Subject: Window cleaning robot for our online shop

Hello,

We sell home appliances online. We want our own corded window cleaning robot for people in flats who can't reach the outside of their glass. It should walk on two round turning pads and come with an infrared remote that works from either side of the pane, on two AAA cells. We expect to sell 100,000 a year and can pay 30 euros ex works, without the adapter.

Our carton takes a robot of 330 x 165 x 120 mm at most, weighing up to 1.2 kg. It must clean upright panes down to 400 x 400 mm, at about 5 minutes a square metre, while it carries 0.3 kg of water in its pads, hanging lead and rope. If the mains fails, it must stay on the glass for 20 minutes. In a fall, the 4 mm safety rope pulls on it with 200 N. People take it off by its handle, with 75 N. A pad that jams on a window frame must break nothing.

It runs from our stock adapter: 24 V, 3.75 A, with a 5.5 x 2.1 mm plug whose collar locks on an M8 x 0.75 thread. It works at up to 40 °C, with pads wet with glass cleaner that contains ammonia.

Parcels get dropped from 80 cm, and one return eats the profit on several sales. Wrongly fitted pads are a common reason for returns, so customers must be able to change pads without tools and without lining anything up. Any battery must be shippable under UN 38.3.

The maker is an injection moulder with its own assembly line. Its moulds may have one slide each and no turning cores, and its line fits parts by hand without shims or adjustment.

Kind regards,
Head of product

The designer's answer:

**What keeps it on the glass**

At the limits of the brief I have 1.2 kg of robot and 0.3 kg of payload, so 14.7 N pulls down the pane. The robot walks by letting one pad stand while the other turns, so one pad must carry that weight. I assume a friction of 0.45 for damp cloth and aim for 2,750 Pa of suction.

That fixes the pad size from both sides. A pad of 146 mm seals on a circle of 132 mm, which gives 2,750 Pa x 0.0137 m² = 38 N of grip and 17 N of friction. A 120 mm pad, sealing on 106 mm, would hold only 11 N and slide. A 164 mm pad would just fit the carton, but wiping then asks 49 N x 75 mm x 0.45 = 1.6 N m before any seal friction. The 146 mm pad asks 38 N x 66 mm x 0.45 = 1.1 N m, or 1.2 with its seal. The pads stand on centres 148 mm apart, with 2 mm between them. They reach 5 mm beyond the shell, so cloth meets the window frame first.

With the body level, the weight turns it about the standing pad with 1.2 x 9.81 x 0.074 + 0.3 x 9.81 x 0.148 = 1.3 N m. That is more than one pad's friction can hold. When the body swings upward, the wiping disc therefore turns against the swing, and its friction carries most of that moment.

**Turning the pads under a low roof**

Five minutes a square metre means that a 146 mm track advances at 23 mm/s. At 64 rpm, with each disc wiping half the time, every spot gets about three turns of cloth. I choose that speed.

A small brushed 24 V motor gives 38 mN m at 4,200 rpm, so I need 66 to 1. A spur train would waste less power, but it needs several stages and an upright motor. The can is 47 mm long and its shaft 13.5 mm, so from the base's floor at 23 mm it would reach 83.5 mm, through the top panel. A worm does the reduction in one stage, with the motor lying flat. It costs efficiency: 0.64 at a friction of 0.08. What remains is 0.038 x 66 x 0.64 = 1.6 N m, enough for wiping.

The worm is turned stainless steel and the wheel acetal. The wheel's teeth are helical and the moulds have no turning cores, so the blank is moulded on the steel shaft and then hobbed with that shaft as the arbor. The wheel is a cup, so its teeth lie round the shaft's upper bearing and their force goes almost straight into it.

The line doesn't shim, so one core of the base's mould forms the seats of worm, motor and the shaft's upper bearing, which lies inside the wheel. The shaft's two bearings, a 688 and a 6800, are pressed into one boss from its two ends. The cover above locates no shaft. The worm's own 684 bearing takes its thrust. The motor floats 0.7 mm each way, so the two can't fight.

A jammed disc sees 2.6 N m. On the shaft's two flats, 6.5 mm apart, that means about 70 MPa at the edges, too much for ABS. A sintered stainless sleeve takes the flats and passes the torque to the ABS disc through a hexagon, at about 22 MPa.

The worm's lead angle is 8.2° against a friction angle of 4.6°, so it may run back. At rest both pads stand on the pane and the motor drivers short the motors.

**One fan, and a way out for wet air**

A fan over each disc would keep the two suctions apart, but it doubles the dearest motor and the balancing. I use one fan in the middle and a slanted duct to both discs. The price is that a leak under one pad weakens both, so a pressure sensor watches the duct.

Nine backward-curved blades reach 72 m/s at 25,000 rpm. With a pressure coefficient of 0.44, 0.44 x 1.2 x 72² gives about 2,750 Pa. The fan motor stands above the impeller and reaches 84 mm from the glass, inside the handle. A flue, closed but for a notch for the motor's wires, takes the damp exhaust past the electrics to twelve slots in the handle's neck, under the skirt of its cap. The slots are open at the top, so the neck's mould needs no slide.

Impeller, hood and fan mount are glass-filled nylon. Ammonia cracks stressed brass, so the impeller's pressed-on bush is aluminium. Its press of up to 0.8% is past aluminium's yield, at 276 / 69,000 = 0.4%, so the bush stretches for good. Aluminium is ductile enough for that, but the bush's grip and the impeller's balance after pressing are to be tested. Brass worms, pressed on with 0.025 mm on 3.15 mm, or 0.8%, would be stressed to their yield, so the worms are stainless steel, though it takes longer to turn. Steel is about twice as stiff, and the same press would overstress it too. The worms are therefore glued on with retaining compound, with a bore of 3.18 mm on the shaft's 3.175. The joint is 6.2 mm long and has 62 mm². At only 5 MPa it holds 62 x 5 x 1.6 mm = 0.5 N m, against 0.06 N m from the motor at its current limit.

A 3 mm hole in each gear pocket draws dry air from the case past the worm. That air also helps to carry off the roughly 3 W that a mesh loses on average.

**Pads, rope and handle**

The pad stretches over a polypropylene ring that pushes on the disc. Keyed lugs would need lining up. Here the ring has 72 pointed teeth and the disc has pointed ribs, so the ring turns by 2.5° at most before it drops in. Six catches close over a bead that runs all round the disc.

The rope enters a notch in the shell, passes down through the base and leaves by its end wall, about 9 mm above the turning pad. The level leg of that eye uses the base's one slide. The bridge over the rope is about 4.8 by 2.9 mm, so 200 N shears its two ends at 7 MPa.

The handle's 75 N runs through three screws each at cap and neck, 25 N a screw, then four in the panel and six in the case.

**Wires, remote and assembly**

Holding on for 20 minutes needs a battery. At 2,300 Pa both standing pads grip with 63 N, and I estimate 27 W for the fan. A bought four-cell pack with protection board holds 14.8 V x 0.9 Ah = 13.3 Wh. It is 64 mm long and lies between foam pads. A pack of 0.75 Ah would be 10 mm shorter, but aged to 80% of its capacity it would last only 18 minutes. The robot starts only with the pack full, and an empty one takes about three hours to charge.

On the adapter the fan takes 1.5 A and the logic 0.03 A, so the drivers limit both discs together to 2.2 A. The charger waits while the fan runs. The supply's plug is the longest, with a socket of 14.9 mm against 13.9 for the next, so it enters no other. No wire crosses a turning joint.

One infrared receiver looks up through the panel, another down through the base and the pane. The remote is two ABS shells round a silicone keymat, a board and the cells.

The base takes its units from above: motors with their worms, shafts with their wheels, cover, fan, main board and battery. The shafts' lower bearings are pressed in from below. The finished top lies beside it on long leads while its three plugs go in, then six screws close the case from below. Discs go on last, each with one central screw. For service the same screws come out again.

**Against the brief**

- **Size:** met, 294 x 146 x 106 mm of 330 x 165 x 120.
- **Mass:** met by estimate, at 980 to 1,085 g of 1,200.
- **Panes of 400 mm:** met for movement. A quarter turn from a corner needs 221 + 73 = 294 mm. Round pads leave each corner unwiped for about 30 mm along its diagonal.
- **Payload on upright glass:** to be tested. One pad slips at the limit mass if friction falls below 0.39, and somewhat sooner while it also holds the rest of the swing's moment. Very soapy glass is the weak spot. At the first slip the controller stops the wiping disc, so that both pads hold, down to a friction of 14.7 / 75 = 0.2, or 14.7 / 63 = 0.23 on the battery; whether the inertial sensor feels a slow slide has to be tested.
- **Five minutes a square metre:** to be tested. There is no encoder, so the path rests on an inertial sensor and the motors' current.
- **20 minutes without mains:** met by estimate with a new, full pack, at about 27 minutes. At 80% of its capacity, 27 x 0.8 = 22 minutes is too close to call on an estimated 27 W; an aged pack is to be tested, and a larger one fitted if it falls short.
- **Rope, 200 N:** shear in the eye is low, 7 MPa where ABS bears about 20; its bending and the fall are to be tested.
- **Handle, 75 N:** low loads on the screws, 25 N on 44 mm² of thread, or 0.6 MPa; the pad catches against clinging wet cloth are to be tested.
- **Jammed pad:** shaft and sleeve hold a steady stall by calculation, at 70 MPa where sintered stainless yields at about 100 or more. The jolt of the stopping rotor still has to be worked out for sleeve and disc; the acetal teeth are to be tested.
- **Adapter:** the jack fits its plug and M8 x 0.75 collar. The current isn't shown to fit: 3.73 A of 3.75 leaves almost nothing spare on an estimated fan, whose driver allows 3 A. The fan must be measured and the discs' common limit lowered to suit.
- **Remote:** two AAA cells, met; range through glass to be tested.
- **40 °C and ammonia:** to be tested, the heat of the worms' mesh above all. Stainless steel conducts it away only a seventh as well as brass, and both the acetal teeth and the worms' glue must bear it. Ammonia attacks the polycarbonate of the lower receiver's window, which must become glass or a clear plastic that resists it.
- **Pad change:** met for tools and angle, none needed and any allowed; the push, about 40 N by estimate, is to be tested.
- **80 cm drops:** to be tested in the carton.
- **UN 38.3:** to be tested; the pack's supplier must show the report.
- **Moulds and line:** met for moulds and shims, with one slide at most, no turning cores and no shims. Bearings and impeller need a press, which the maker must confirm for its hand line, the worms' glue needs time to set, and each impeller is balanced by machine before it reaches the line; whether it keeps that balance when its bush is pressed on is to be tested.
- **100,000 a year:** moulded, turned and die-cut pieces suit it; machine time for hobbing 200,000 wheels and balancing 100,000 impellers has to be worked out.
- **30 euros:** not costed; quotes for pieces and assembly are still needed. One fan, brushed motors without encoders, single-stage worms and moulded bearing seats serve it.

design.py (build123d, millimetres) builds the pieces and their assembly, and ends with product, the parts list, where each made piece names the folder of its shop programs. Its other words: bodies: what moves as one, the first standing still; joins: how the copies of a body hold; joints: a tree, each at 0 in the pose drawn; couples: gears, screws, belts and cables; cables: drawn only; order: each copy with the way it comes from, and how far; show: about six seconds of the product at work; beside: lies by the product; yearly: how many are made in a year; spec: the ratings, loads, sizes and flows of such a product; drives: what moves each axis; tools: tool points with their payload. Part 1 of 3:

FILE: design.py
"""Twin-disc window cleaning robot with its infrared remote."""
import math
from functools import cache

from build123d import *


# ---------------------------------------------------------------- outside
HALF = 74                       # centre to each disc axis
WALL, RIB = 2, 1.8
DRAFT, PIN_DRAFT = 0.75, 0.55   # ribs, bosses and inner walls; core pins
BASE_Z, SEAM_Z, LEDGE_Z, DECK_Z = 21, 34, 45.3, 64.5
BASE_R, SKIRT_R, LEDGE_R, DECK_R = 66.7, 68, 65, 58
BASE_TOP = SEAM_Z + 2.5         # the base's rim stands in a rebate of the skirt
FLOOR_Z = BASE_Z + WALL
PANEL_Z, PANEL_CROWN, PANEL_WALL = 77, 1200, 2.2
PANEL_HALF, PANEL_R, PANEL_WAIST, PANEL_DRAFT = 76, 49, 43.6, 6
NECK_R, NECK_Z, NECK_SILL, NECK_TOP, NECK_SEAT_T = 33, 75.5, 90.5, 100, 2.4
BLEND_R, BLEND_Z = 38, 79       # the panel sweeps up round the foot of the neck
CAP_R, CAP_Z, CAP_EDGE_Z, TOP_Z = 37.5, 89.5, 102.2, 106
BADGE_D, BADGE_T = 49, 1
WINDOW_X, WINDOW_L, WINDOW_W, WINDOW_T = -73.5, 42, 21, 1
LAMP_X, LAMP_PITCH, LENS_D = -91.5, 11, 5
BUTTON_X, BUTTON_D, BEZEL_D = 85, 16, 18.4
JACK_X, JACK_D = 111, 8
NOTCH_X, NOTCH_D = -136, 11
ROPE_X, ROPE_D = -135, 5.5
ROPE_Z = 28.5                   # here the eye leaves the base's end wall, well above the turning pad
PAD_R, PAD_T, PAD_H = 73, 5, 13
HEM_R, HEM_T = (64, PAD_R), 3   # the elastic hem that closes over the pad ring; disc and catches pass inside it

# ---------------------------------------------------------------- fastenings
SCREW_D, PILOT_D, CLEAR_D, BOSS_D = 2.9, 2.3, 3.3, 6
SMALL_D, SMALL_PILOT, SMALL_CLEAR, SMALL_BOSS = 2.2, 1.75, 2.5, 4.6
WELL_D, TOWER_D = 6.4, 9.6      # a screw's well, and the tower round it
CASE_SCREWS = [(6, 52), (-6, -52), (114, 33), (-114, -33), (120, -25), (-120, 25)]
TOWER_Z = 50
PANEL_SCREWS = [(60, 35), (60, -35), (-60, 35), (-60, -35)]
HANDLE_PCR, NECK_ANGLES, CAP_ANGLES, NECK_TOWER_Z = 26.5, (0, 120, 240), (60, 180, 300), 92

# ---------------------------------------------------------------- worm drives
DRIVE_ANGLE = 10                # the motors lie point-symmetric, at this angle to the long axis
SPLIT_Z = 38                    # worm axes, and the joint of base and duct cover
COVER_Z = SPLIT_Z + 2.2
# A slim, steep worm on a large wheel: 48 N at the teeth at the rated torque, shared by two of them, and an efficiency of 0.64 at a friction of 0.08.
MODULE, TEETH, WORM_D, FACE, PRESSURE_ANGLE = 1, 66, 7, 8, 14.5
BACKLASH = 0.2                  # the centres may close by 0.25; one mould core forms the seats of worm and wheel, within 0.1
THICKER = 0.25                  # the acetal teeth gain this from the steel thread
LEAD_ANGLE = math.degrees(math.asin(MODULE / WORM_D))
WHEEL_D = MODULE * TEETH / math.cos(math.radians(LEAD_ANGLE))
LEAD = math.pi * WHEEL_D / TEETH
WORM_Y = (WHEEL_D + WORM_D) / 2
WORM_HALF, WORM_NECK_D, WORM_NECK, WORM_HUB_D, WORM_HUB_END = 7, 4.4, 12, 8, 23
WORM_JOURNAL, WORM_COLLAR, WORM_BEARING_X, WORM_TIP = 4, 5.4, -23, -25.2
CLIP_D, CLIP_T = 3.2, 0.6
SMALL_BEARING, BEARING, UPPER_BEARING = (4, 9, 4), (8, 16, 5), (10, 19, 5)      # 684, 688 and 6800, with rubber seals: bore, outside, width
JOURNAL_D, UPPER_JOURNAL_D = BEARING[0] + 0.005, UPPER_BEARING[0] + 0.005       # ground to k5; both bearings are pressed on
SEAT_PRESS, CRUSH = 0.09, 0.04  # the base's moulded seats are so much smaller than the shaft's bearings; the cover's rib presses so far on the worm's
MOTOR_X, MOTOR_D, MOTOR_L, MOTOR_SHAFT, MOTOR_SHAFT_L = 29.5, 27.7, 47, 3.175, 13.5
PRESS_BORE, GLUE_BORE, PRESS_DRILL = 3.15, 3.18, 3      # reamed H7, for the motors' 1/8 inch shafts, which stop on the drilled hole's flat floor; the impeller's bush is pressed on, the worms are glued
WORM_BORE_END = MOTOR_X - MOTOR_SHAFT_L
MOTOR_BOSS_D, MOTOR_SCREW_Y = 10, 8     # the face of a 395 can: two M2.5 at 16
PLATE_W, PLATE_T, PLATE_UP = 24, 1.2, 9
MOTOR_FLOAT = 0.7                       # the motor floats so far each way along its axis, so that the worm's bearing alone takes the thrust
POCKET_R, POCKET_Z, DOME_Z, HUB_DOME_Z = 35.4, 32.4, 43.2, 47.1
BLEED_D, BLEED_R = 3, 21                # the fan draws 0.3 l/s of dry air from the case, past motor and worm, through this hole in each pocket's floor
SHAFT_D, SHAFT_WAIST, SHAFT_Z, SHAFT_TOP, SHAFT_LEAD_IN, FLATS_AF, FLATS_L, SHAFT_TAP = 12, 9.8, 12.4, HUB_DOME_Z - 0.6, 0.9, 6.5, 10.8, 8.5
LOWER_BEARING_Z, UPPER_BEARING_Z = FLOOR_Z, 33.5
HOOD_END, MOTOR_HOOD_R, SADDLE_X = 43, 16.2, 70
MOTOR_PAD, MOTOR_PAD_X, MOTOR_PAD_Z = (8, 9, 2), 36, SPLIT_Z + MOTOR_D / 2 - 0.4        # squeezed by a fifth, it holds the can in its saddles with 30 N
DOWEL_AT, DOWEL_D, EAR_R = (-31, 33), 3, 4      # the hole that cores its post from below lies outside the track of the disc's seal
DRIVES = [Location((-HALF, 0, 0), (0, 0, DRIVE_ANGLE)), Location((HALF, 0, 0), (0, 0, 180 + DRIVE_ANGLE))]

# ---------------------------------------------------------------- suction path
DUCT_FROM, DUCT_TO = 22, -56            # the duct meets a gear pocket between these angles
DUCT_SIDE = [(-51, -33), (-41, -33), (-24, -19.5)]      # its bay under the pressure sensor
GASKET_T, GASKET_IN, GASKET_OUT, GROOVE = 1.5, 1, 2.2, 1
COVER_SCREWS = [(-21, 49.2), (16.5, 53), (39.5, 15.6), (44, -37), (-24, -34.5)]       # from each disc axis, along and across its motor
INLET_R, IMPELLER_R, EYE_R, BLADES = 10.5, 28.5, 12.5, 9        # the blade tips run at 72 m/s, for 2750 Pa
SHROUD_Z, BLADE_Z, BACKPLATE_Z, IMPELLER_TOP = 43.5, 44.6, 50.5, 52
LAND_W, LAND_H = 2.5, 1                 # the rims of back plate and shroud, from which the impeller is balanced
BUSH_D, BUSH_L, BUSH_BORE_L = 6, 7.5, 6.5
BUSH_Z = IMPELLER_TOP + LAND_H - BUSH_L / 2     # the bush's middle is the impeller's origin
HOOD_R, HOOD_WALL, HOOD_TOP, FAN_PCR, FAN_ANGLES = 32.3, 1.7, 55, 38, (76, 205, 320)
CHIMNEY_TOP, FAN_GASKET_R, FAN_GASKET_T = 71, (30.6, 34.6), 3
FAN_Z, FAN_D, FAN_L, FAN_SHAFT_END, FAN_SCREW_R = HOOD_TOP + WALL, 28, 26, BUSH_Z + BUSH_L / 2 - BUSH_BORE_L, 8
DISC_R, DISC_T, DISC_RIM_Z, DISC_EDGE_Z, DISC_TOP, DISC_STEP_R = 61, 1.6, 7.8, 13.6, 15.6, 47
BEAD, BEAD_Z = 0.7, 13                  # a bead runs all round the disc's edge, so that the pad ring clips on at any angle
PORT_R = 33.5
COLLAR_R, COLLAR_TOP, HUB_R, HUB_Z, WEB_R, DISC_RIBS, RIB_KNEE_R = PORT_R + RIB, 19.8, 10.2, 12.3, 20, 12, 42
SLEEVE_D, SLEEVE_Z, SLEEVE_AF, WASHER_T = 11.2, 12, 14.5, 1
RING_R, BAND_R = (55.5, PAD_R - PAD_T + 1.5), 64.6      # the ring stretches the pad by 2%; its outer band presses it on the glass on a circle of 132: 38 N of grip each
CATCHES, CATCH_W, BARB = 6, 8, 0.55
CROWN, CROWN_R, CROWN_W, CROWN_H, CROWN_POINT = 72, (56.4, 58.5), 3.3, 3.8, 2       # pointed teeth on the ring, between any of which the disc's ribs drop
SEAL_HEEL_R, SEAL_LIP_R, SEAL_TOP = COLLAR_R + 2.2, COLLAR_R + 5.3, BASE_Z + 0.7

# ---------------------------------------------------------------- electrics
BOARD_T, MAIN_Z = 1.6, 51
MAIN_OUTLINE = [(-39.6, -42), (-39.6, 24), (-61, 24), (-66, 42), (-100, 42), (-120, 16), (-120, -16), (-100, -42)]
MAIN_HOLES = [(-47, -19), (-89, -30), (-107, 0), (-83, 34), (-51, 19)]
SENSOR_AT, BUZZER_AT = (-44.5, -28.5), (-112, -12)
# The supply's plug is the widest, so that it enters no other socket; its middle way stays empty
# reference: (series, ways, x, y, angle)
SOCKETS = {"J1": ("XH", 5, -46.5, -4.25, 90), "J2": ("XH", 3, -60.5, -3, -90), "J3": ("XH", 2, -79, 25.5, 0), "J4": ("XH", 2, -48.5, -37.5, 0),
           "J5": ("XH", 4, -44.2, 11.5, 90), "J6": ("PH", 2, -55, -29.5, 0), "J7": ("PH", 6, -76, -27, 0), "J8": ("PH", 5, -54.5, -19, 90)}
JST = {"XH": (2.5, 4.9, 5.75, 7, 9.8), "PH": (2, 3.9, 4.5, 6, 8)}       # pitch, length over the pins, width, height, mated height
LAMP_BOARD_Z, LAMP_BOARD_T, LAMP_BOARD_X, LAMP_BOARD_W = 63, 1.2, (-97, -64), 42
LAMP_SCREWS, LAMP_WIRES = [(-92, -17.5), (-92, 17.5)], (-76, -10.5)
LAMP_LACES = [(LAMP_WIRES[0] + dx, -17.5) for dx in (-3, 3)]        # the wires are laced through these holes, which take their pull
UNDER_AT, UNDER_D, UNDER_Z, UNDER_X, UNDER_Y = (-5, -34.3), 12.5, 30, (-16, 1), (-46.3, -22.3)
UNDER_SCREWS, UNDER_WIRES = [(UNDER_AT[0], UNDER_AT[1] + dy) for dy in (9, -9)], (-13.7, -40)
BATTERY, BATTERY_AT, FOAM_T = (64, 20, 30), (47, 49), 2
BATTERY_Z = FLOOR_Z + FOAM_T - 0.5

# ---------------------------------------------------------------- remote; x runs from its nose
REMOTE_L, REMOTE_W, REMOTE_H, REMOTE_WALL = 148, 38, 14.6, 1.6
REMOTE_AT = Location((152, -30, 0), (0, 0, -22))
FACE_Z, KEY_TOP = REMOTE_H - REMOTE_WALL, REMOTE_H + 1.2
KEYS = [(18.5, 0, 8, 17), (32.5, -8.5, 8, 11.5), (32.5, 8.5, 8, 11.5), (81, -8.5, 8, 11.5), (81, 8.5, 8, 11.5)]     # x, y, length, width
ROCKER_X, ROCKER, OK_KEY, ARROW_R = 55, 30, 15.5, 11.7
KEY_SPOTS = [k[:2] for k in KEYS] + [(ROCKER_X + dx * ARROW_R, dy * ARROW_R) for dx, dy in ((0, 0), (-1, 0), (1, 0), (0, -1), (0, 1))]
# inside the remote
REMOTE_BOARD_Z, REMOTE_BOARD_T, REMOTE_BOARD_X, REMOTE_BOARD_W = 8.6, 1.2, (2.5, 90.5), 34
MAT_Z, MAT_T, MAT_X = REMOTE_BOARD_Z + REMOTE_BOARD_T, 0.8, (11.5, 87.5)
KEY_SKIRT, KEY_FLARE, KEY_SLOPE, KEY_TRAVEL = 0.5, 1.7, 63, 0.9      # a flat cone, which snaps through at 2.2 to 2.8 N
REMOTE_SCREWS, REMOTE_TOWER_Z = [(7.5, 11), (7.5, -11), (136, 14.7), (136, -14.7)], 5.5
CELL_Y, CELL_Z, CELL_D, CELL_L = 5.4, 7.2, 10.3, 44.3       # two AAA cells, IEC R03
BAY_X, BAY_WALL, CRADLE_X, STRIP_T, NUB = (92.8, 143), 1.3, (103, 130), 0.3, 0.7
BOARD_RIB_X, BRACE_Y, BRACE_T, LOW_BRACE_Z = (25.5, 47, 63, 81), 10.6, 1.2, 4       # the braces of the bay's walls stand beside and under the contact clips
DOOR_X, DOOR_W, DOOR_T, LUG_X, LUG_W, HOOK_UNDER = (92, 143.8), 21.6, 1.3, (108, 126), 6, REMOTE_WALL + 0.2
LATCH_X, LATCH_W, LATCH_Y, LATCH_Z, BARB_W = 117, 10, 15.1, 9, 2.2
EMITTER_X, EMITTER_Z, EMITTER_PINS = 7, 5.5, 10

SUB = Mode.SUBTRACT
UP = (Align.CENTER, Align.CENTER, Align.MIN)


# ================================================================ helpers
def polar(r, angle):
    return r * math.cos(math.radians(angle)), r * math.sin(math.radians(angle))


def both(spots):
    """Places that are given from a disc axis, for both drives."""
    return [tuple((place * Pos(*spot)).position)[:2] for place in DRIVES for spot in spots]


def crown_z(x):
    return PANEL_Z - PANEL_CROWN + math.sqrt(PANEL_CROWN ** 2 - x ** 2)


def on_panel(x, y=0, above=0):
    """A place on the crowned top panel, square to it."""
    return Location((x, y, crown_z(x)), (0, math.degrees(math.asin(x / PANEL_CROWN)), 0)) * Pos(0, 0, above)


def section(*points, plane=Plane.XZ):
    """A closed section through points (r, z) or (r, z, corner radius)."""
    with BuildSketch(plane) as sketch:
        Polygon(*[p[:2] for p in points], align=None)
        for p in points:
            if len(p) > 2:
                fillet(sketch.vertices().sort_by_distance((p[0], p[1], 0))[0], p[2])
    return sketch.sketch


def plan(rects=(), circles=()):
    """A plan of rectangles (x0, x1, y0, y1) and circles (x, y, r)."""
    with BuildSketch() as sketch:
        for x0, x1, y0, y1 in rects:
            with Locations(((x0 + x1) / 2, (y0 + y1) / 2)):
                Rectangle(x1 - x0, y1 - y0)
        for x, y, r in circles:
            with Locations((x, y)):
                Circle(r)
    return sketch.sketch


def rounded(x0, x1, width, radius, y=0):
    with BuildSketch() as sketch:
        with Locations(((x0 + x1) / 2, y)):
            RectangleRounded(x1 - x0, width, radius)
    return sketch.sketch


def rise(sketch, root, tip, mode=Mode.ADD, taper=DRAFT):
    """Extrudes a plan from the height root to the height tip; it narrows toward the tip by the draft."""
    way = (0, 0, 1 if tip > root else -1)
    for face in sketch.faces():
        with BuildPart() as prism:
            extrude(Pos(0, 0, root) * face, amount=abs(tip - root), dir=way)
            if taper:
                draft(prism.faces() - prism.faces().filter_by(Axis.Z), Plane((0, 0, root), z_dir=way), taper)
        add(prism.part, mode=mode)


def pegs(spots, d, root, tip, mode=Mode.ADD, taper=DRAFT):
    """Round bosses, or the holes of core pins: d across at the tip, and wider toward the root by the draft."""
    height = abs(tip - root)
    wide = d / 2 + height * math.tan(math.radians(taper))
    with Locations(*[(x, y, min(root, tip)) for x, y in spots]):
        if taper:
            Cone(*((wide, d / 2) if tip > root else (d / 2, wide)), height, align=UP, mode=mode)
        else:
            Cylinder(d / 2, height, align=UP, mode=mode)


def pilots(spots, d, mouth, floor, mode=SUB):
    """Cored holes for thread-forming screws: d across halfway down the screw's grip."""
    pegs(spots, d - 2 * (abs(floor - mouth) - 4) * math.tan(math.radians(PIN_DRAFT)), mouth, floor, mode, PIN_DRAFT)


def bore(spots, d, z0, z1):
    pegs(spots, d, z0, z1, SUB, 0)


def along_worm(r, x0, x1, mode=Mode.ADD):
    """A cylinder on the worm's axis."""
    with Locations(((x0 + x1) / 2, WORM_Y, SPLIT_Z)):
        Cylinder(r, x1 - x0, rotation=(0, 90, 0), mode=mode)


def oval(*points):
    """A section (r, z) carried round the body's outline: two half turns and two straights."""
    profile = section(*points, plane=Plane.YZ.offset(HALF))
    with BuildPart() as body:
        revolve(profile, Axis((HALF, 0, 0), (0, 0, -1)), 180)
        extrude(profile, amount=2 * HALF, dir=(-1, 0, 0))
        add(body.part.rotate(Axis.Z, 180))
    return body.part


O = [(0, 0)]


# ================================================================ shell, top panel and handle
def panel_plan(inset=0):
    """The waisted outline at the foot of the top panel: two round ends and two hollow arcs."""
    hollow = (PANEL_HALF ** 2 + PANEL_WAIST ** 2 - PANEL_R ** 2) / (2 * (PANEL_R - PANEL_WAIST))
    dx, y = polar(PANEL_R - inset, 90 + math.degrees(math.asin(PANEL_HALF / (hollow + PANEL_R))))
    x, tip, waist = PANEL_HALF + dx, PANEL_HALF + PANEL_R - inset, PANEL_WAIST - inset
    with BuildSketch() as sketch:
        with BuildLine():
            for s in (1, -1):
                ThreePointArc((s * x, -s * y), (s * tip, 0), (s * x, s * y))
                ThreePointArc((s * x, s * y), (0, s * waist), (-s * x, s * y))
        make_face()
    return sketch.sketch


def under_crown(depth):
    """All that lies more than depth under the panel's crowned face."""
    reach = PANEL_HALF + PANEL_R + 5
    with BuildPart() as body:
        with BuildSketch(Plane.XZ):
            with BuildLine():
                ThreePointArc(*[(x, crown_z(x) - depth) for x in (-reach, 0, reach)])
                Polyline((reach, crown_z(reach) - depth), (reach, TOWER_Z), (-reach, TOWER_Z), (-reach, crown_z(reach) - depth))
            make_face()
        extrude(amount=PANEL_R + 5, both=True)
    return body.part


def panel_body(depth, foot=DECK_Z):
    with BuildPart() as body:
        rise(panel_plan(depth - (DECK_Z - foot) * math.tan(math.radians(PANEL_DRAFT))), foot, PANEL_Z + 1, taper=PANEL_DRAFT)
        add(under_crown(depth), mode=Mode.INTERSECT)
    return body.part


def shell_body(depth, foot=SEAM_Z):
    """The stepped outside of the shell, or what lies depth inside it."""
    return oval((0, foot), (SKIRT_R - depth, foot), (SKIRT_R - 0.25 - depth, LEDGE_Z - 0.4 - depth, 0.8), (LEDGE_R - 0.7 * depth, LEDGE_Z - depth, 0.6),
                (DECK_R - 0.7 * depth, DECK_Z - depth, 1), (0, DECK_Z - depth))


@cache
def make_shell():
    roof = DECK_Z - WALL
    with BuildPart() as room:
        add(shell_body(WALL, SEAM_Z - 1))
        pegs([(NOTCH_X, 0)], NOTCH_D + 2 * WALL, DECK_Z, LEDGE_Z - 0.3 - WALL, SUB, 1)
    with BuildPart() as shell:
        add(shell_body(0))
        add(room.part, mode=SUB)
        add(oval((0, SEAM_Z), (BASE_R + 0.25, SEAM_Z), (BASE_R + 0.2, BASE_TOP), (0, BASE_TOP)), mode=SUB)
        # notch and eye for the safety rope
        pegs([(NOTCH_X, 0)], NOTCH_D, DECK_Z + 1, LEDGE_Z - 0.5, SUB, 1)
        bore([(ROPE_X, 0)], ROPE_D, SEAM_Z, LEDGE_Z)
        pegs([(ROPE_X, 0)], ROPE_D, LEDGE_Z - 0.5, LEDGE_Z - 1.3, SUB, 40)
        # the lip that locates the top panel, and the opening under it with four ears
        rise(panel_plan(PANEL_WALL + 0.3), DECK_Z, DECK_Z + 1.5, taper=PANEL_DRAFT)
        with BuildSketch() as opening:
            add(panel_plan(PANEL_WALL + 1.9))
            with Locations(*[(x, y + math.copysign(6, y)) for x, y in PANEL_SCREWS]):
                SlotCenterToCenter(12, 10, rotation=90, mode=SUB)
        rise(opening.sketch, roof - 1, DECK_Z, SUB, 0)
        rise(panel_plan(PANEL_WALL + 1.9), DECK_Z, DECK_Z + 2, SUB, 0)
        bore(PANEL_SCREWS, CLEAR_D, roof, DECK_Z)
        # bosses for the case screws
        pegs(CASE_SCREWS, BOSS_D, roof + 0.5, TOWER_Z)
        pilots(CASE_SCREWS, PILOT_D, TOWER_Z, roof - 0.5)
        # two ribs hold the battery down
        x, y = BATTERY_AT
        rise(plan([(x + dx - 0.7, x + dx + 0.7, y - 3, y + 6.5) for dx in (-15, 15)]), roof + 0.5, BATTERY_Z + BATTERY[2] + FOAM_T - 0.5)
    return shell.part


LAMPS = [(LAMP_X, k * LAMP_PITCH) for k in (-1, 0, 1)]
NECK_SCREWS, CAP_SCREWS = [[polar(HANDLE_PCR, a) for a in angles] for angles in (NECK_ANGLES, CAP_ANGLES)]
THROAT_D = 43       # the fan motor and the exhaust air pass here


@cache
def make_top_panel():
    with BuildPart() as panel:
        add(panel_body(0))
        fillet(panel.edges().filter_by(lambda e: e.bounding_box().min.Z > DECK_Z + 2), 0.8)
        add(panel_body(PANEL_WALL, DECK_Z - 1), mode=SUB)
        # blend round the handle, and its flat seat
        revolve(section((NECK_R, NECK_Z), (BLEND_R, NECK_Z), (BLEND_R, PANEL_Z - 0.9), (NECK_R + 1.6, PANEL_Z + 0.1, 2.5), (NECK_R + 0.8, BLEND_Z), (NECK_R, BLEND_Z)), Axis.Z)
        pegs(O, 2 * NECK_R + 3.5, PANEL_Z - 1.5, NECK_Z - NECK_SEAT_T, taper=20)
        pegs(O, 2 * NECK_R + 0.1, BLEND_Z + 1, NECK_Z, SUB, 1)
        bore(O, THROAT_D, DECK_Z, PANEL_Z)
        bore(NECK_SCREWS, CLEAR_D, DECK_Z, PANEL_Z)
        # recess of the infrared window, and the opening under it
        with BuildSketch(Plane(on_panel(WINDOW_X, above=-WINDOW_T))):
            SlotOverall(WINDOW_L + 0.5, WINDOW_W + 0.5, rotation=90)
        extrude(amount=WINDOW_T + 1, dir=(0, 0, 1), mode=SUB)
        with BuildSketch(Plane.XY.offset(DECK_Z)):
            with Locations((WINDOW_X, 0)):
                SlotOverall(WINDOW_L - 10, WINDOW_W - 10, rotation=90)
        extrude(amount=PANEL_Z - DECK_Z, mode=SUB)
        # lamps, each in a small countersink; button; jack
        bore(LAMPS, LENS_D, DECK_Z, PANEL_Z)
        pegs(LAMPS, LENS_D, crown_z(LAMP_X) + 0.6, crown_z(LAMP_X) - 0.7, SUB, 45)
        bore([(BUTTON_X, 0)], BUTTON_D + 0.4, DECK_Z, PANEL_Z)
        bore([(JACK_X, 0)], JACK_D + 0.4, DECK_Z, PANEL_Z)
        # bosses for the shell and the lamp board
        for spots, boss, pilot, foot in ((PANEL_SCREWS, BOSS_D, PILOT_D, DECK_Z), (LAMP_SCREWS, SMALL_BOSS, SMALL_PILOT, LAMP_BOARD_Z + LAMP_BOARD_T)):
            top = crown_z(spots[0][0])
            pegs(spots, boss, top - 1, foot)
            pilots(spots, pilot, foot, top - 1.8)
    return panel.part


@cache
def make_handle_neck():
    """The black neck. The exhaust leaves by slots in its top edge, under the skirt of the cap."""
    floor = NECK_Z + WALL
    with BuildPart() as neck:
        revolve(section((THROAT_D / 2, NECK_Z), (NECK_R - 0.25, NECK_Z), (NECK_R, NECK_SILL), (NECK_R - 0.15, NECK_TOP), (NECK_R + 0.1 - WALL, NECK_TOP),
                        (NECK_R - 0.25 - WALL, floor, 0.8), (THROAT_D / 2, floor)), Axis.Z)
        slot = section((-5, NECK_SILL), (5, NECK_SILL), (5.6, NECK_TOP + 1), (-5.6, NECK_TOP + 1), plane=Plane.YZ.offset(NECK_R - 5))
        for k in range(12):
            extrude(slot.rotate(Axis.Z, 30 * k + 15), amount=7, dir=(*polar(1, 30 * k + 15), 0), mode=SUB)
        pegs(NECK_SCREWS, BOSS_D - 0.2, floor, NECK_Z + 9)
        pilots(NECK_SCREWS, PILOT_D, NECK_Z, NECK_Z + 9)
        pegs(CAP_SCREWS, TOWER_D, floor - 0.5, NECK_TOWER_Z)
        pegs(CAP_SCREWS, WELL_D, NECK_Z, NECK_TOWER_Z - WALL, SUB)
        bore(CAP_SCREWS, CLEAR_D, NECK_Z, NECK_TOWER_Z)
    return neck.part


@cache
def make_handle_cap():
    seat, roof = TOP_Z - BADGE_T, TOP_Z - BADGE_T - RIB
    with BuildPart() as cap:
        revolve(section((0, seat), (BADGE_D / 2 + 0.25, seat), (BADGE_D / 2 + 0.3, TOP_Z - 0.1), (CAP_R - 2.7, CAP_EDGE_Z + 1.6, 3), (CAP_R - 0.25, CAP_EDGE_Z, 1.5), (CAP_R, CAP_Z, 0.6),
                        (CAP_R - WALL, CAP_Z), (CAP_R - WALL - 0.25, CAP_EDGE_Z - 0.7, 1), (BADGE_D / 2, roof), (0, roof)), Axis.Z)
        pegs(CAP_SCREWS, BOSS_D - 0.2, roof + 0.5, NECK_TOWER_Z)
        pilots(CAP_SCREWS, PILOT_D, NECK_TOWER_Z, roof - 0.5)
    return cap.part


def make_handle_disc():
    with BuildPart() as disc:
        Cylinder(BADGE_D / 2, BADGE_T, align=UP)
    return disc.part


def make_window():
    with BuildPart() as window:
        with BuildSketch():
            SlotOverall(WINDOW_L, WINDOW_W, rotation=90)
        extrude(amount=WINDOW_T)
    return window.part


@cache
def make_lens():
    """A domed thimble over a lamp. Its skirt stands on the lamp board and its shoulder lies under the panel; z = 0 is the panel's face."""
    r, under, foot = LENS_D / 2 - 0.1, -PANEL_WALL - 0.45, LAMP_BOARD_Z + LAMP_BOARD_T - crown_z(LAMP_X)
    with BuildPart() as lens:
        revolve(section((0, 0.6), (1.2, 0.5, 3), (r - 0.05, -0.2, 0.6), (r, -0.9), (r, under), (r + 1, under), (r + 1.1, foot), (2.3, foot), (2.2, under - 1.3), (1.35, under - 0.45),
                        (1.3, -0.9, 0.5), (0, -0.9)), Axis.Z)
    return lens.part


# ================================================================ discs and pads
def flats_plan(play):
    with BuildSketch() as sketch:
        Circle(JOURNAL_D / 2 + play)
        Rectangle(SHAFT_D, FLATS_AF + 2 * play, mode=Mode.INTERSECT)
    return sketch.sketch


def hexagon_plan():
    with BuildSketch() as sketch:
        RegularPolygon(SLEEVE_AF / 2, 6, major_radius=False)
        fillet(sketch.vertices(), 1)
    return sketch.sketch


HEXAGON_Z, SLEEVE_PLAY = (HUB_Z + 1.5, COLLAR_TOP - 1.5), 0.04


@cache
def make_disc_sleeve():
    """Sintered, and moulded into the disc. Its flats take the shaft's torque, and the disc screw clamps it on the lower bearing's inner ring."""
    with BuildPart() as sleeve:
        pegs(O, SLEEVE_D, SLEEVE_Z, LOWER_BEARING_Z, taper=0)
        rise(hexagon_plan(), *HEXAGON_Z, taper=0)
        rise(flats_plan(SLEEVE_PLAY), SLEEVE_Z, LOWER_BEARING_Z, SUB, 0)
    return sleeve.part


def dish(depth):
    """The stepped dish of a disc, or the room under it."""
    wall = DISC_R - BEAD - depth
    return section((0, DISC_RIM_Z), (wall, DISC_RIM_Z), (wall - 0.1, DISC_EDGE_Z - depth), (DISC_STEP_R - depth, DISC_EDGE_Z - depth),
                   (DISC_STEP_R - 0.2 - depth, DISC_TOP - depth), (0, DISC_TOP - depth))


def point_rib():
    """Gives the lower edge of a rib its point, which finds a gap in the pad ring's crown."""
    z = DISC_RIM_Z + 0.1
    extrude(section((0, z), (2, z + 2), (2, COLLAR_TOP), (-2, COLLAR_TOP), (-2, z + 2), plane=Plane.YZ), amount=DISC_R, dir=(1, 0, 0), mode=Mode.INTERSECT)


@cache
def make_disc():
    """A ribbed suction dish; the air rises between the spokes round its hub, and its ribs drive the pad ring."""
    roof, pitch, wall = DISC_TOP - DISC_T, 360 / DISC_RIBS, DISC_R - BEAD
    with BuildPart() as rib:
        rise(plan([(HUB_R - 1, wall - 0.8, -0.7, 0.7)]), roof, DISC_RIM_Z)
        rise(plan([(HUB_R - 1, PORT_R + 0.9, -0.7, 0.7)]), roof, COLLAR_TOP - 1)
        revolve(section((0, 0), (RIB_KNEE_R, 0), (RIB_KNEE_R, DISC_RIM_Z), (HUB_R, HUB_Z + 0.3), (0, HUB_Z + 0.3)), Axis.Z, mode=SUB)
        revolve(section((DISC_STEP_R - 0.8, DISC_EDGE_Z - 0.8), (DISC_R, DISC_EDGE_Z - 0.8), (DISC_R, DISC_TOP), (DISC_STEP_R - 0.8, DISC_TOP)), Axis.Z, mode=SUB)
        point_rib()
    with BuildPart() as short_rib:
        rise(plan([(DISC_STEP_R - 1, wall - 0.8, -0.68, 0.68)]), DISC_EDGE_Z - 0.8, DISC_RIM_Z)
        point_rib()
    with BuildPart() as disc:
        revolve(dish(0), Axis.Z)
        revolve(section((wall - 1, DISC_RIM_Z), (wall, DISC_RIM_Z), (wall + 0.1, BEAD_Z - 1.5), (DISC_R, BEAD_Z), (DISC_R, DISC_EDGE_Z), (wall - 1, DISC_EDGE_Z)), Axis.Z)
        revolve(dish(DISC_T), Axis.Z, mode=SUB)
        pegs(O, 2 * COLLAR_R - 0.1, DISC_TOP, COLLAR_TOP)
        pegs(O, 2 * PORT_R - 0.2, COLLAR_TOP, roof, SUB)
        pegs(O, 2 * WEB_R, roof, DISC_TOP)      # a web keeps the spokes short
        pegs(O, 2 * HUB_R, roof, COLLAR_TOP)
        pegs(O, 2 * HUB_R, roof, HUB_Z)
        with PolarLocations(0, DISC_RIBS):
            add(rib.part)
        with PolarLocations(0, DISC_RIBS, pitch / 2):
            add(short_rib.part)
        bore(O, SLEEVE_D, HUB_Z, COLLAR_TOP)
        rise(hexagon_plan(), *HEXAGON_Z, SUB, 0)
    return disc.part


def make_disc_seal():
    """A lip ring, stretched by 2.3% on the disc's collar and drawn free; the base presses its lip down by an eighth of its height."""
    r, heel, lip = COLLAR_R - 0.8, SEAL_HEEL_R, SEAL_LIP_R
    with BuildPart() as seal:
        revolve(section((r, DISC_TOP), (heel, DISC_TOP), (heel, DISC_TOP + 2.4), (lip, SEAL_TOP), (lip - 0.9, SEAL_TOP), (heel - 0.9, DISC_TOP + 3), (r, DISC_TOP + 3)), Axis.Z)
    return seal.part


def ring_section():
    (inner, outer), t = RING_R, DISC_T
    return section((inner, DISC_RIM_Z - t), (BAND_R - 1.2, DISC_RIM_Z - t), (BAND_R, PAD_T), (outer - 0.1, PAD_T, 2), (outer, PAD_H), (outer - 1.5, PAD_H), (outer - 1.7, PAD_T + t, 0.6),
                   (BAND_R + 0.6, PAD_T + t), (BAND_R - 0.6, DISC_RIM_Z), (inner, DISC_RIM_Z))


@cache
def make_pad_ring():
    """The pad is stretched over this ring. Pushed on at any angle, it turns by 2.5 degrees at most, until the disc's ribs lie in its crown, and six catches close over the disc's bead.
    The barbs are ramped both ways: they strip off the mould's core, so that the ring has no slot to leak by, and a thumb peels it off the disc. It goes on with 40 N."""
    outer, r, z, top = RING_R[1], DISC_R + 0.1, DISC_EDGE_Z - 0.08, DISC_RIM_Z + CROWN_H
    with BuildPart() as catch:
        revolve(section((r - 0.1, DISC_RIM_Z), (r + 1, DISC_RIM_Z), (r + 0.85, z + 2.3), (r + 0.2, z + 2.3), (DISC_R - BARB, z + 0.85), (DISC_R - BARB, z + BARB + 0.1), (r, z)), Axis.Z)
        rise(plan([(r - 5, r + 5, -CATCH_W / 2, CATCH_W / 2)]), DISC_RIM_Z, z + 3, Mode.INTERSECT)
    with BuildPart() as tooth:
        w = CROWN_W / 2
        extrude(section((-w, DISC_RIM_Z), (w, DISC_RIM_Z), (w - 0.02, top - CROWN_POINT), (0, top), (0.02 - w, top - CROWN_POINT), plane=Plane.YZ), amount=DISC_R, dir=(1, 0, 0))
        extrude(section((CROWN_R[0], DISC_RIM_Z), (CROWN_R[1], DISC_RIM_Z), (CROWN_R[1] - 0.6, top + 0.1), (CROWN_R[0] + 0.1, top + 0.1)), amount=CROWN_W, both=True, mode=Mode.INTERSECT)
    with BuildPart() as gusset:
        rise(plan([(outer - 3.8, outer - 0.9, -0.6, 0.6)]), PAD_T + DISC_T - 0.1, PAD_H)
    with BuildPart() as ring:
        revolve(ring_section(), Axis.Z)
        with PolarLocations(0, CATCHES):
            add(catch.part)
        with PolarLocations(0, CROWN, 180 / CROWN):
            add(tooth.part)
        with PolarLocations(0, 3 * CATCHES, 10):
            add(gusset.part)
    return ring.part


def pad_body(depth, top=PAD_H):
    return section((0, depth), (PAD_R - depth, depth, PAD_T + 2 - depth), (PAD_R - depth, top), (0, top))


def make_pad():
    """Microfibre pile cloth, drawn to the top of its pile"""
    with BuildPart() as pad:
        revolve(pad_body(0), Axis.Z)
        revolve(pad_body(PAD_T), Axis.Z, mode=SUB)
    return pad.part


def make_pad_hem():
    with BuildPart() as hem:
        Cylinder(HEM_R[1], HEM_T, align=UP)
        Hole(HEM_R[0])
    return hem.part


# ================================================================ base and duct cover
def duct_plan(grow=0):
    """The suction duct: a slanted band from the wall of one gear pocket, under the fan, to the wall of the other."""
    start, middle, end = [Vector(*polar(POCKET_R + RIB, angle)) - Vector(HALF, 0) for angle in (DUCT_FROM, 0, DUCT_TO)]
    with BuildSketch() as sketch:
        with BuildLine():
            for s in (1, -1):
                ThreePointArc(start * s, middle * s, end * s)
                Polyline(end * s, *[Vector(*corner) * s for corner in DUCT_SIDE], start * -s)
        make_face()
        if grow:
            offset(amount=grow)
    return sketch.sketch


RECESS_Z = POCKET_Z - RIB       # a gear pocket's floor is raised: the disc's air passes under it, and cools it
PORT_FROM, PORT_TO = DUCT_FROM - DRIVE_ANGLE - 3, DUCT_TO - DRIVE_ANGLE + 3
PORT_MID = (PORT_FROM + PORT_TO) / 2
BLEED_AT = polar(BLEED_R, PORT_MID + 30)


def air_port():
    """The opening from under a pocket's floor, through its wall, into the duct."""
    inner, outer = POCKET_R - 3, POCKET_R + RIB + 1
    with BuildSketch() as sector:
        with BuildLine():
            for r in (inner, outer):
                ThreePointArc(*[polar(r, angle) for angle in (PORT_FROM, PORT_MID, PORT_TO)])
            for angle in (PORT_FROM, PORT_TO):
                Line(polar(inner, angle), polar(outer, angle))
        make_face()
    with BuildPart() as port:
        rise(sector.sketch, BASE_Z, RECESS_Z, taper=3)
    return port.part


def across_worm(x0, x1, half):
    return x0, x1, WORM_Y - half, WORM_Y + half


PLATE_X = MOTOR_X - PLATE_T
SEAT_X = (WORM_BEARING_X - 0.05, WORM_BEARING_X + SMALL_BEARING[2] + 0.05)      # the shoulders of the worm's bearing, which take its thrust both ways
CRADLE, CRADLE_TOP = across_worm(SEAT_X[0] - 1.9, SEAT_X[1] + 1.9, 6.7), SPLIT_Z + 3.5
BAY = across_worm(PLATE_X - 5.5, MOTOR_X - 0.3, 10.9)                   # room for the motor's screws
SLOT = across_worm(PLATE_X - MOTOR_FLOAT, MOTOR_X + MOTOR_FLOAT, PLATE_W / 2 + 0.1)     # the motor plate stands in it
BOSS_TOP = UPPER_BEARING_Z + UPPER_BEARING[2]


def grown(rect, by):
    return rect[0] - by, rect[1] + by, rect[2] - by, rect[3] + by


def spokes(count, start, inner, outer):
    with BuildSketch() as sketch:
        with PolarLocations((inner + outer) / 2, count, start):
            Rectangle(outer - inner, 1.4)
    return sketch.sketch


def gear_case():
    """What stands on the floor round one disc axis, solid."""
    foot, saddle = RIB + 0.3, MOTOR_D / 2 + 2
    with BuildPart() as case:
        rise(plan([across_worm(SEAT_X[1], PLATE_X, 5.6 + foot), grown(BAY, foot), grown(SLOT, foot), across_worm(PLATE_X, SLOT[1] + foot, saddle)], [(0, 0, POCKET_R + foot)]), FLOOR_Z, SPLIT_Z)
        rise(plan([CRADLE]), FLOOR_Z, CRADLE_TOP)
        rise(plan([(SADDLE_X - 1, SADDLE_X + 1, WORM_Y - saddle, WORM_Y + saddle + 1)]), FLOOR_Z, BASE_TOP)
        pegs(COVER_SCREWS + [DOWEL_AT], BOSS_D, FLOOR_Z, SPLIT_Z)
        pegs([DOWEL_AT], DOWEL_D - 0.1, SPLIT_Z, COVER_Z)
        pegs([DOWEL_AT], DOWEL_D - 0.9, COVER_Z, COVER_Z + 0.7, taper=30)
        for spot, angle, reach in zip(COVER_SCREWS + [DOWEL_AT], (-90, -90, -158, 117, 55, -47), (6.6, 9.2, 6, 6.8, 5.6, 9)):        # tie ribs
            rise(Pos(*spot) * Rot(0, 0, angle) * plan([(2, reach, -0.7, 0.7)]), FLOOR_Z, SPLIT_Z - 2)
    return case.part


def gear_room():
    """The room for wheel, worm and motor in that case. One boss holds both bearings of the disc shaft, so that the cover locates nothing.
    They go in from its two ends: the lower one's shoulder takes the thrust of the suction, the upper one's a pull on the disc."""
    lower, upper, r = BEARING[1] - SEAT_PRESS, UPPER_BEARING[1] - SEAT_PRESS, SMALL_BEARING[1] / 2
    seat_top, bleed = LOWER_BEARING_Z + BEARING[2], [BLEED_AT]
    with BuildPart() as room:
        rise(plan([across_worm(CRADLE[1] - 0.3, PLATE_X - 1, 5.6), across_worm(WORM_BEARING_X + 1.6, 0, 3.4), BAY]), SPLIT_Z, FLOOR_Z)
        pegs(O, 2 * (POCKET_R + RIB), FLOOR_Z, POCKET_Z, SUB)
        rise(plan([grown(SLOT, 0.14)]), SPLIT_Z, FLOOR_Z, taper=PIN_DRAFT)
        pegs(O, 2 * POCKET_R - 0.1, CRADLE_TOP, POCKET_Z)
        pegs(O, upper + 2 * WALL, POCKET_Z, BOSS_TOP, SUB)
        rise(spokes(6, PORT_MID, upper / 2 + 1, BLEED_R), POCKET_Z, BOSS_TOP - 1.5, SUB)
        pegs(bleed, BLEED_D + 3, POCKET_Z, POCKET_Z + 2.5, SUB)         # a collar keeps the grease from the bleed hole
        pegs(bleed, BLEED_D, POCKET_Z + 2.5, RECESS_Z)
        # seats of the shaft's bearings, each with a lead-in
        pegs(O, lower, BASE_Z, LOWER_BEARING_Z, taper=10)
        pegs(O, lower, LOWER_BEARING_Z, seat_top, taper=0)
        pegs(O, BEARING[1] - 2.2, UPPER_BEARING_Z, seat_top, taper=16)
        pegs(O, upper, UPPER_BEARING_Z - 0.2, BOSS_TOP, taper=0)
        pegs(O, upper, BOSS_TOP, BOSS_TOP - 0.5, taper=30)
        # seats of the worm's bearing and of the motor
        for radius, x0, x1 in ((r, *SEAT_X), (r - 0.65, CRADLE[0] - 1, SEAT_X[0]), (3.4, SEAT_X[1], CRADLE[1] + 1)):
            along_worm(radius, x0, x1)
            rise(plan([grown(across_worm(x0, x1, radius), 4 * math.tan(math.radians(2)))]), SPLIT_Z + 4, SPLIT_Z, taper=2)
        along_worm(MOTOR_D / 2, MOTOR_X - MOTOR_FLOAT, MOTOR_X + MOTOR_L)
        pilots(COVER_SCREWS, PILOT_D, SPLIT_Z, FLOOR_Z + 3, Mode.ADD)
        pegs([DOWEL_AT], 3, BASE_Z, SPLIT_Z - 2)
    return room.part


def air_room():
    """The ribbed recess under a gear pocket, inside the track of the disc's seal."""
    with BuildPart() as room:
        pegs(O, 2 * POCKET_R - 0.1, BASE_Z, RECESS_Z)
        add(air_port())
        pegs(O, BEARING[1] + 2 * WALL, RECESS_Z, BASE_Z, SUB)
        rise(spokes(6, PORT_MID, BEARING[1] / 2 + 1, POCKET_R + 1.2), RECESS_Z, FLOOR_Z + 1, SUB)
    return room.part


def rope_mouth(reach):
    """The level leg of the rope's eye, which widens outward."""
    with BuildPart() as mouth:
        with Locations(Location((ROPE_X, 0, ROPE_Z), (0, -90, 0))):
            Cone(ROPE_D / 2 - 0.1, ROPE_D / 2 - 0.1 + reach * math.tan(math.radians(5)), reach, align=UP)
    return mouth.part


def base_body(depth, top=BASE_TOP):
    return oval((0, BASE_Z + depth), (BASE_R - 0.25 - depth, BASE_Z + depth, 4 - depth), (BASE_R - depth, top), (0, top))


@cache
def make_base():
    (bx, by), (length, width, _) = BATTERY_AT, BATTERY
    pocket = (bx - length / 2, bx + length / 2, by - width / 2, by + width / 2)
    eye_top = LEDGE_Z - 0.3 - WALL
    with BuildPart() as base:
        add(base_body(0))
        add(base_body(WALL, BASE_TOP + 1), mode=SUB)
        # duct, gear cases and air ports
        rise(duct_plan(RIB + 0.2), FLOOR_Z, SPLIT_Z)
        with Locations(*DRIVES):
            add(gear_case())
        rise(duct_plan(), SPLIT_Z, FLOOR_Z, SUB)
        with Locations(*DRIVES):
            add(gear_room(), mode=SUB)
            add(air_room(), mode=SUB)
        # towers of the case screws
        pegs(CASE_SCREWS, TOWER_D, FLOOR_Z, TOWER_Z)
        pegs(CASE_SCREWS, WELL_D, BASE_Z, TOWER_Z - WALL, SUB)
        bore(CASE_SCREWS, CLEAR_D, BASE_Z, TOWER_Z)
        # eye of the safety rope: down from the shell's notch, and out through the end wall; its floor keeps the rope off the pad
        pegs([(ROPE_X, 0)], ROPE_D + 3.2, FLOOR_Z - 0.5, eye_top)
        rise(plan([(-HALF - BASE_R + 1, ROPE_X, -4.4, 4.4)]), FLOOR_Z + 0.5, BASE_TOP)
        rise(plan([(ROPE_X + 3.5, ROPE_X + 16, -0.8, 0.8)]), FLOOR_Z, SEAM_Z)
        revolve(Pos(ROPE_X, 0) * section((0, ROPE_Z - ROPE_D / 2), (ROPE_D / 2, ROPE_Z - ROPE_D / 2, 2), (ROPE_D / 2 + 0.2, eye_top), (0, eye_top)), Axis((ROPE_X, 0, 0), (0, 0, 1)), mode=SUB)
        add(rope_mouth(10), mode=SUB)
        # battery pocket; its inner wall is short, clear of duct and gear case
        rise(plan([grown(pocket, 2.1)]) - plan([(bx - 13, bx + length, by - width, by - 6)]), FLOOR_Z, BASE_TOP)
        rise(plan([grown(pocket, 0.4)]), BASE_TOP, FLOOR_Z, SUB)
        # window and bosses of the receiver that looks through the glass
        bore([UNDER_AT], UNDER_D + 0.5, BASE_Z, BASE_Z + WINDOW_T)
        bore([UNDER_AT], UNDER_D - 3, BASE_Z, FLOOR_Z)
        pegs(UNDER_SCREWS, SMALL_BOSS, FLOOR_Z, UNDER_Z)
        pilots(UNDER_SCREWS, SMALL_PILOT, UNDER_Z, FLOOR_Z + 0.3)
        # slots under the buzzer, clear of the seal's track: the sound leaves and the cooling air enters here
        x, y = BUZZER_AT
        for k in range(5):
            rise(rounded(x - 17, x - 5, 1.8, 0.8, y + 4 - 3.6 * k), BASE_Z, FLOOR_Z, SUB, 0)
        # recess of the rating plate
        rise(rounded(-16, 16, 56, 2, 10), BASE_Z, BASE_Z + 0.3, SUB, 0)
    return base.part


FAN_SCREWS = [polar(FAN_PCR, a) for a in FAN_ANGLES]
FAN_POST_TOP = HOOD_TOP + 0.5
SENSOR_BODY, SENSOR_PORT, BARB_D, BARB_TOP, TUBE_D = (7, 7, 3), 4, 3, 43.6, 5


def tunnel(r, x0, x1):
    """A half round over the worm's axis, with sloping ends."""
    with BuildPart() as half:
        along_worm(r, x0, x1)
        rise(plan([across_worm(x0, x1, 2 * r)]), SPLIT_Z, SPLIT_Z + r + 1, Mode.INTERSECT, 3)
    return half.part


WORM_ROOM = across_worm(WORM_TIP - 1, PLATE_X - 1, 7.2)


def gear_hood():
    """What stands on the cover over one drive, solid."""
    with BuildPart() as hood:
        add(tunnel(MOTOR_HOOD_R + RIB, BAY[0] - WALL - 0.3, HOOD_END))
        split(bisect_by=Plane.XY.offset(COVER_Z - 0.5))
        rise(plan([grown(WORM_ROOM, WALL)], [(0, 0, POCKET_R + WALL)]), COVER_Z - 0.5, DOME_Z + WALL, taper=3)
        pegs(O, 2 * (WHEEL_HUB_R + 0.8 + RIB), DOME_Z, HUB_DOME_Z + RIB, taper=3)
    return hood.part


def gear_vault():
    """The room in that hood. It stands clear of the motor's can, along which the cooling air comes in."""
    length, width, thick = MOTOR_PAD
    with BuildPart() as vault:
        add(tunnel(MOTOR_HOOD_R, BAY[0] - 0.3, HOOD_END + 3))
        rise(plan([across_worm(MOTOR_PAD_X - length / 2 - 0.5, MOTOR_PAD_X + length / 2 + 0.5, width)]), SPLIT_Z + MOTOR_HOOD_R + 1, MOTOR_PAD_Z + thick, SUB)
        rise(plan([WORM_ROOM], [(0, 0, POCKET_R)]), SPLIT_Z, DOME_Z, taper=3)
        pegs(O, 2 * (WHEEL_HUB_R + 0.8), DOME_Z, HUB_DOME_Z, taper=3)
        rise(plan([across_worm(WORM_BEARING_X + 1.3, WORM_BEARING_X + SMALL_BEARING[2] - 1.3, 2.5)]), DOME_Z, SPLIT_Z + SMALL_BEARING[1] / 2 - CRUSH, SUB)
    return vault.part


def cover_plan():
    side = WORM_Y + MOTOR_HOOD_R + RIB + 0.4
    with BuildSketch() as half:
        Circle(POCKET_R + 2.8)
        Polygon((0, 0), (HOOD_END, 0), (HOOD_END, side), (20, side), (14, 56), (8, 49), (-21, 53), (-29, 47.5), (-36.7, 20), (-36.7, 0), align=None)
        Polygon((0, 0), (-32, -20), (-27, -36.7), (-23, -38.2), (-12, -36), align=None)      # clear of the battery
        Polygon((20, -20), (22, -38), (44, -40.8), (48, -37), (54, -20), align=None)
        with Locations(*COVER_SCREWS, DOWEL_AT):
            Circle(EAR_R)
    with BuildSketch() as sketch:
        add(duct_plan(GASKET_OUT + 1.6))
        Circle(HOOD_R + HOOD_WALL + 0.6)
        with Locations(*FAN_SCREWS):
            Circle(4.2)
        with Locations(*DRIVES):
            add(half.sketch)
    return sketch.sketch

@cache
def make_duct_cover():
    """A lid over duct and gears, which holds the motors and the worms' bearings down in their seats."""
    round_hole, slot = both([DOWEL_AT])
    with BuildPart() as cover:
        rise(cover_plan(), SPLIT_Z, COVER_Z, taper=0)
        with Locations(*DRIVES):
            add(gear_hood())
            add(gear_vault(), mode=SUB)
        rise(duct_plan(GASKET_OUT + 0.3) - duct_plan(-GASKET_IN - 0.2), SPLIT_Z, SPLIT_Z + GROOVE, SUB, 0)
        bore(both(COVER_SCREWS), CLEAR_D + 0.2, SPLIT_Z, COVER_Z)
        # one dowel stands in a round hole, the other in a slot along their line
        bore([round_hole], DOWEL_D + 0.1, SPLIT_Z, COVER_Z)
        with BuildSketch(Plane.XY.offset(SPLIT_Z)):
            with Locations(slot):
                SlotCenterToCenter(1.2, DOWEL_D + 0.1, rotation=math.degrees(math.atan2(slot[1], slot[0])))
        extrude(amount=COVER_Z - SPLIT_Z, mode=SUB)
        # inlet of the fan
        revolve(section((0, COVER_Z), (EYE_R - 0.45, COVER_Z), (EYE_R - 0.55, SHROUD_Z - 0.5), (0, SHROUD_Z - 0.5)), Axis.Z)
        revolve(section((0, SPLIT_Z), (INLET_R + 1.2, SPLIT_Z), (INLET_R + 0.1, SPLIT_Z + 1.2), (INLET_R, SHROUD_Z - 0.5), (0, SHROUD_Z - 0.5)), Axis.Z, mode=SUB)
        # posts of the fan and of the main board
        for spots, root, top in ((FAN_SCREWS, COVER_Z, FAN_POST_TOP), (MAIN_HOLES, DOME_Z + WALL - 0.5, MAIN_Z)):
            pegs(spots, BOSS_D, root, top)
            pilots(spots, PILOT_D, top, root + 0.5)
        # spigot of the pressure tube
        pegs([SENSOR_AT], BARB_D, COVER_Z, BARB_TOP, taper=1)
        bore([SENSOR_AT], 1.2, SPLIT_Z, BARB_TOP)
    return cover.part


def make_motor_pad():
    length, width, thick = MOTOR_PAD
    with BuildPart() as pad:
        rise(rounded(-length / 2, length / 2, width, 1), 0, thick, taper=0)
    return pad.part


def gasket_plan():
    return duct_plan(GASKET_OUT) - duct_plan(-GASKET_IN)


def make_duct_gasket():
    with BuildPart() as gasket:
        rise(gasket_plan(), 0, GASKET_T, taper=0)
    return gasket.part


# ================================================================ worm drive
PRESSURE = math.radians(PRESSURE_ANGLE)
WORM_TIP_R, WORM_ROOT_R = WORM_D / 2 + MODULE, WORM_D / 2 - 1.25 * MODULE
WORM_GAP = LEAD / 2 + THICKER + BACKLASH - 2 * 1.25 * MODULE * math.tan(PRESSURE)        # width of the groove's floor
WORM_BEVEL = 2
WORM_STEP = WORM_BEARING_X + SMALL_BEARING[2]
CLIP_X = (WORM_BEARING_X - CLIP_T - 0.05, WORM_BEARING_X)


@cache
def make_worm():
    """Single start, right hand; z runs toward the motor."""
    journal, neck, hub, fit, drill = WORM_JOURNAL / 2, WORM_NECK_D / 2, WORM_HUB_D / 2, GLUE_BORE / 2, PRESS_DRILL / 2
    with BuildPart() as turn:
        with BuildLine() as path:
            Helix(LEAD, LEAD, WORM_D / 2)
        wide = WORM_GAP / 2 + (WORM_TIP_R + 0.1 - WORM_ROOT_R) * math.tan(PRESSURE)
        sweep(section((WORM_ROOT_R, -WORM_GAP / 2), (WORM_TIP_R + 0.1, -wide), (WORM_TIP_R + 0.1, wide), (WORM_ROOT_R, WORM_GAP / 2)), path.line, is_frenet=True)
    with BuildPart() as worm:
        revolve(section((0, WORM_TIP), (journal - 0.3, WORM_TIP), (journal, WORM_TIP + 0.3), (journal, CLIP_X[0]), (CLIP_D / 2, CLIP_X[0]), (CLIP_D / 2, CLIP_X[1]), (journal, CLIP_X[1]),
                        (journal, WORM_STEP), (WORM_COLLAR / 2, WORM_STEP), (WORM_COLLAR / 2, -WORM_NECK), (neck, -WORM_NECK), (neck, -WORM_HALF), (WORM_TIP_R, WORM_BEVEL - WORM_HALF),
                        (WORM_TIP_R, WORM_HALF - WORM_BEVEL), (neck, WORM_HALF), (neck, WORM_NECK), (hub, WORM_NECK), (hub, WORM_HUB_END - 0.3), (hub - 0.3, WORM_HUB_END),
                        (fit + 0.3, WORM_HUB_END), (fit, WORM_HUB_END - 0.3), (fit, WORM_BORE_END + 0.5), (drill, WORM_BORE_END + 0.5), (drill, WORM_BORE_END), (0, WORM_BORE_END)), Axis.Z)
        for k in range(-3, 3):
            with Locations((0, 0, k * LEAD)):
                add(turn.part, mode=SUB)
    return worm.part


WHEEL_TIP_R, WHEEL_ROOT_R, WHEEL_HUB_R, WHEEL_RIM_R, WHEEL_WEB = WHEEL_D / 2 + MODULE, WHEEL_D / 2 - 1.25 * MODULE, SHAFT_D / 2 + 2.4, 29.4, 2.4
WHEEL_HUB_TOP = SHAFT_TOP - 0.5 - SPLIT_Z
WHEEL_LEAD = math.pi * WHEEL_D / math.tan(math.radians(LEAD_ANGLE))


def wheel_section(z):
    """The involute teeth, z above the middle of the wheel."""
    base = WHEEL_D / 2 * math.cos(PRESSURE)
    involute = lambda r: math.tan(a := math.acos(min(base / r, 1))) - a
    half = lambda r: math.degrees((LEAD / 2 + THICKER) / WHEEL_D + involute(WHEEL_D / 2) - involute(r))
    radii = (WHEEL_ROOT_R, WHEEL_D / 2, WHEEL_TIP_R)
    with BuildSketch(Plane.XY.offset(z)) as sketch:
        with BuildLine():
            for k in range(TEETH):
                mid = 360 * (k / TEETH + z / WHEEL_LEAD)
                for s in (-1, 1):
                    ThreePointArc(*[polar(r, mid + s * half(r)) for r in radii])
                Line(*[polar(WHEEL_TIP_R, mid + s * half(WHEEL_TIP_R)) for s in (-1, 1)])
                Line(polar(WHEEL_ROOT_R, mid + half(WHEEL_ROOT_R)), polar(WHEEL_ROOT_R, mid + 360 / TEETH - half(WHEEL_ROOT_R)))
        make_face()
    return sketch.sketch


def wheel_hollow():
    """The wheel is a cup, whose teeth lie round the shaft's upper bearing."""
    h = FACE / 2
    return section((0, -h), (WHEEL_RIM_R, -h), (WHEEL_RIM_R - 0.1, h - WHEEL_WEB, 1), (0, h - WHEEL_WEB))


def wheel_hub():
    revolve(wheel_hollow(), Axis.Z, mode=SUB)
    pegs(O, 2 * WHEEL_HUB_R, FACE / 2, WHEEL_HUB_TOP)
    bore(O, SHAFT_D, 0, WHEEL_HUB_TOP)


@cache
def wheel_blank():
    h = FACE / 2
    with BuildPart() as blank:
        revolve(section((0, -h), (WHEEL_TIP_R - 0.04, -h), (WHEEL_TIP_R, 0), (WHEEL_TIP_R - 0.04, h), (0, h)), Axis.Z)
        wheel_hub()
    return blank.part


@cache
def make_worm_wheel():
    """Moulded on the knurl of the disc shaft; right-hand helix."""
    with BuildPart() as wheel:
        loft([wheel_section(-FACE / 2), wheel_section(FACE / 2)], ruled=True)
        wheel_hub()
    return wheel.part


SHAFT_STEPS = [z - SHAFT_Z for z in (LOWER_BEARING_Z + BEARING[2], UPPER_BEARING_Z, BOSS_TOP, SHAFT_TOP)]
TAP_DRILL, TAP_DEPTH = 3.3, SHAFT_TAP + 2.5


@cache
def make_disc_shaft():
    """Journals for a 688 and a 6800, a knurled head for the wheel, two flats and an M4 hole for the disc's sleeve."""
    r, waist, upper, head, (low, middle, high, top) = JOURNAL_D / 2, SHAFT_WAIST / 2, UPPER_JOURNAL_D / 2, SHAFT_D / 2, SHAFT_STEPS
    with BuildPart() as shaft:
        revolve(section((2.2, 0), (r - SHAFT_LEAD_IN, 0), (r, SHAFT_LEAD_IN), (r, low), (waist - 0.2, low), (waist, low + 0.2), (waist, middle - 0.5), (upper, middle), (upper, high),
                        (head - 0.2, high), (head, high + 0.2), (head, top), (0, top),
                        (0, TAP_DEPTH + 1), (TAP_DRILL / 2, TAP_DEPTH), (TAP_DRILL / 2, SHAFT_TAP), (2, SHAFT_TAP), (2, 0.2)), Axis.Z)
        with Locations((0, FLATS_AF / 2 + 1, 0), (0, -FLATS_AF / 2 - 1, 0)):
            Box(SHAFT_D, 2, FLATS_L, align=UP, mode=SUB)
    return shaft.part


PLATE_Y = (FLOOR_Z + 0.3 - SPLIT_Z, PLATE_UP - 0.2)
PLATE_HOLES = [(0, MOTOR_BOSS_D + 0.1), (-MOTOR_SCREW_Y, 2.7), (MOTOR_SCREW_Y, 2.7)]


def make_motor_plate():
    """Screwed to the motor's face; it stands in a slot of the base, and keys the can against turning."""
    with BuildPart() as plate:
        with BuildSketch():
            add(rounded(-PLATE_W / 2, PLATE_W / 2, PLATE_Y[1] - PLATE_Y[0], 1.5, sum(PLATE_Y) / 2))
            for x, d in PLATE_HOLES:
                with Locations((x, 0)):
                    Circle(d / 2, mode=SUB)
        extrude(amount=PLATE_T)
    return plate.part
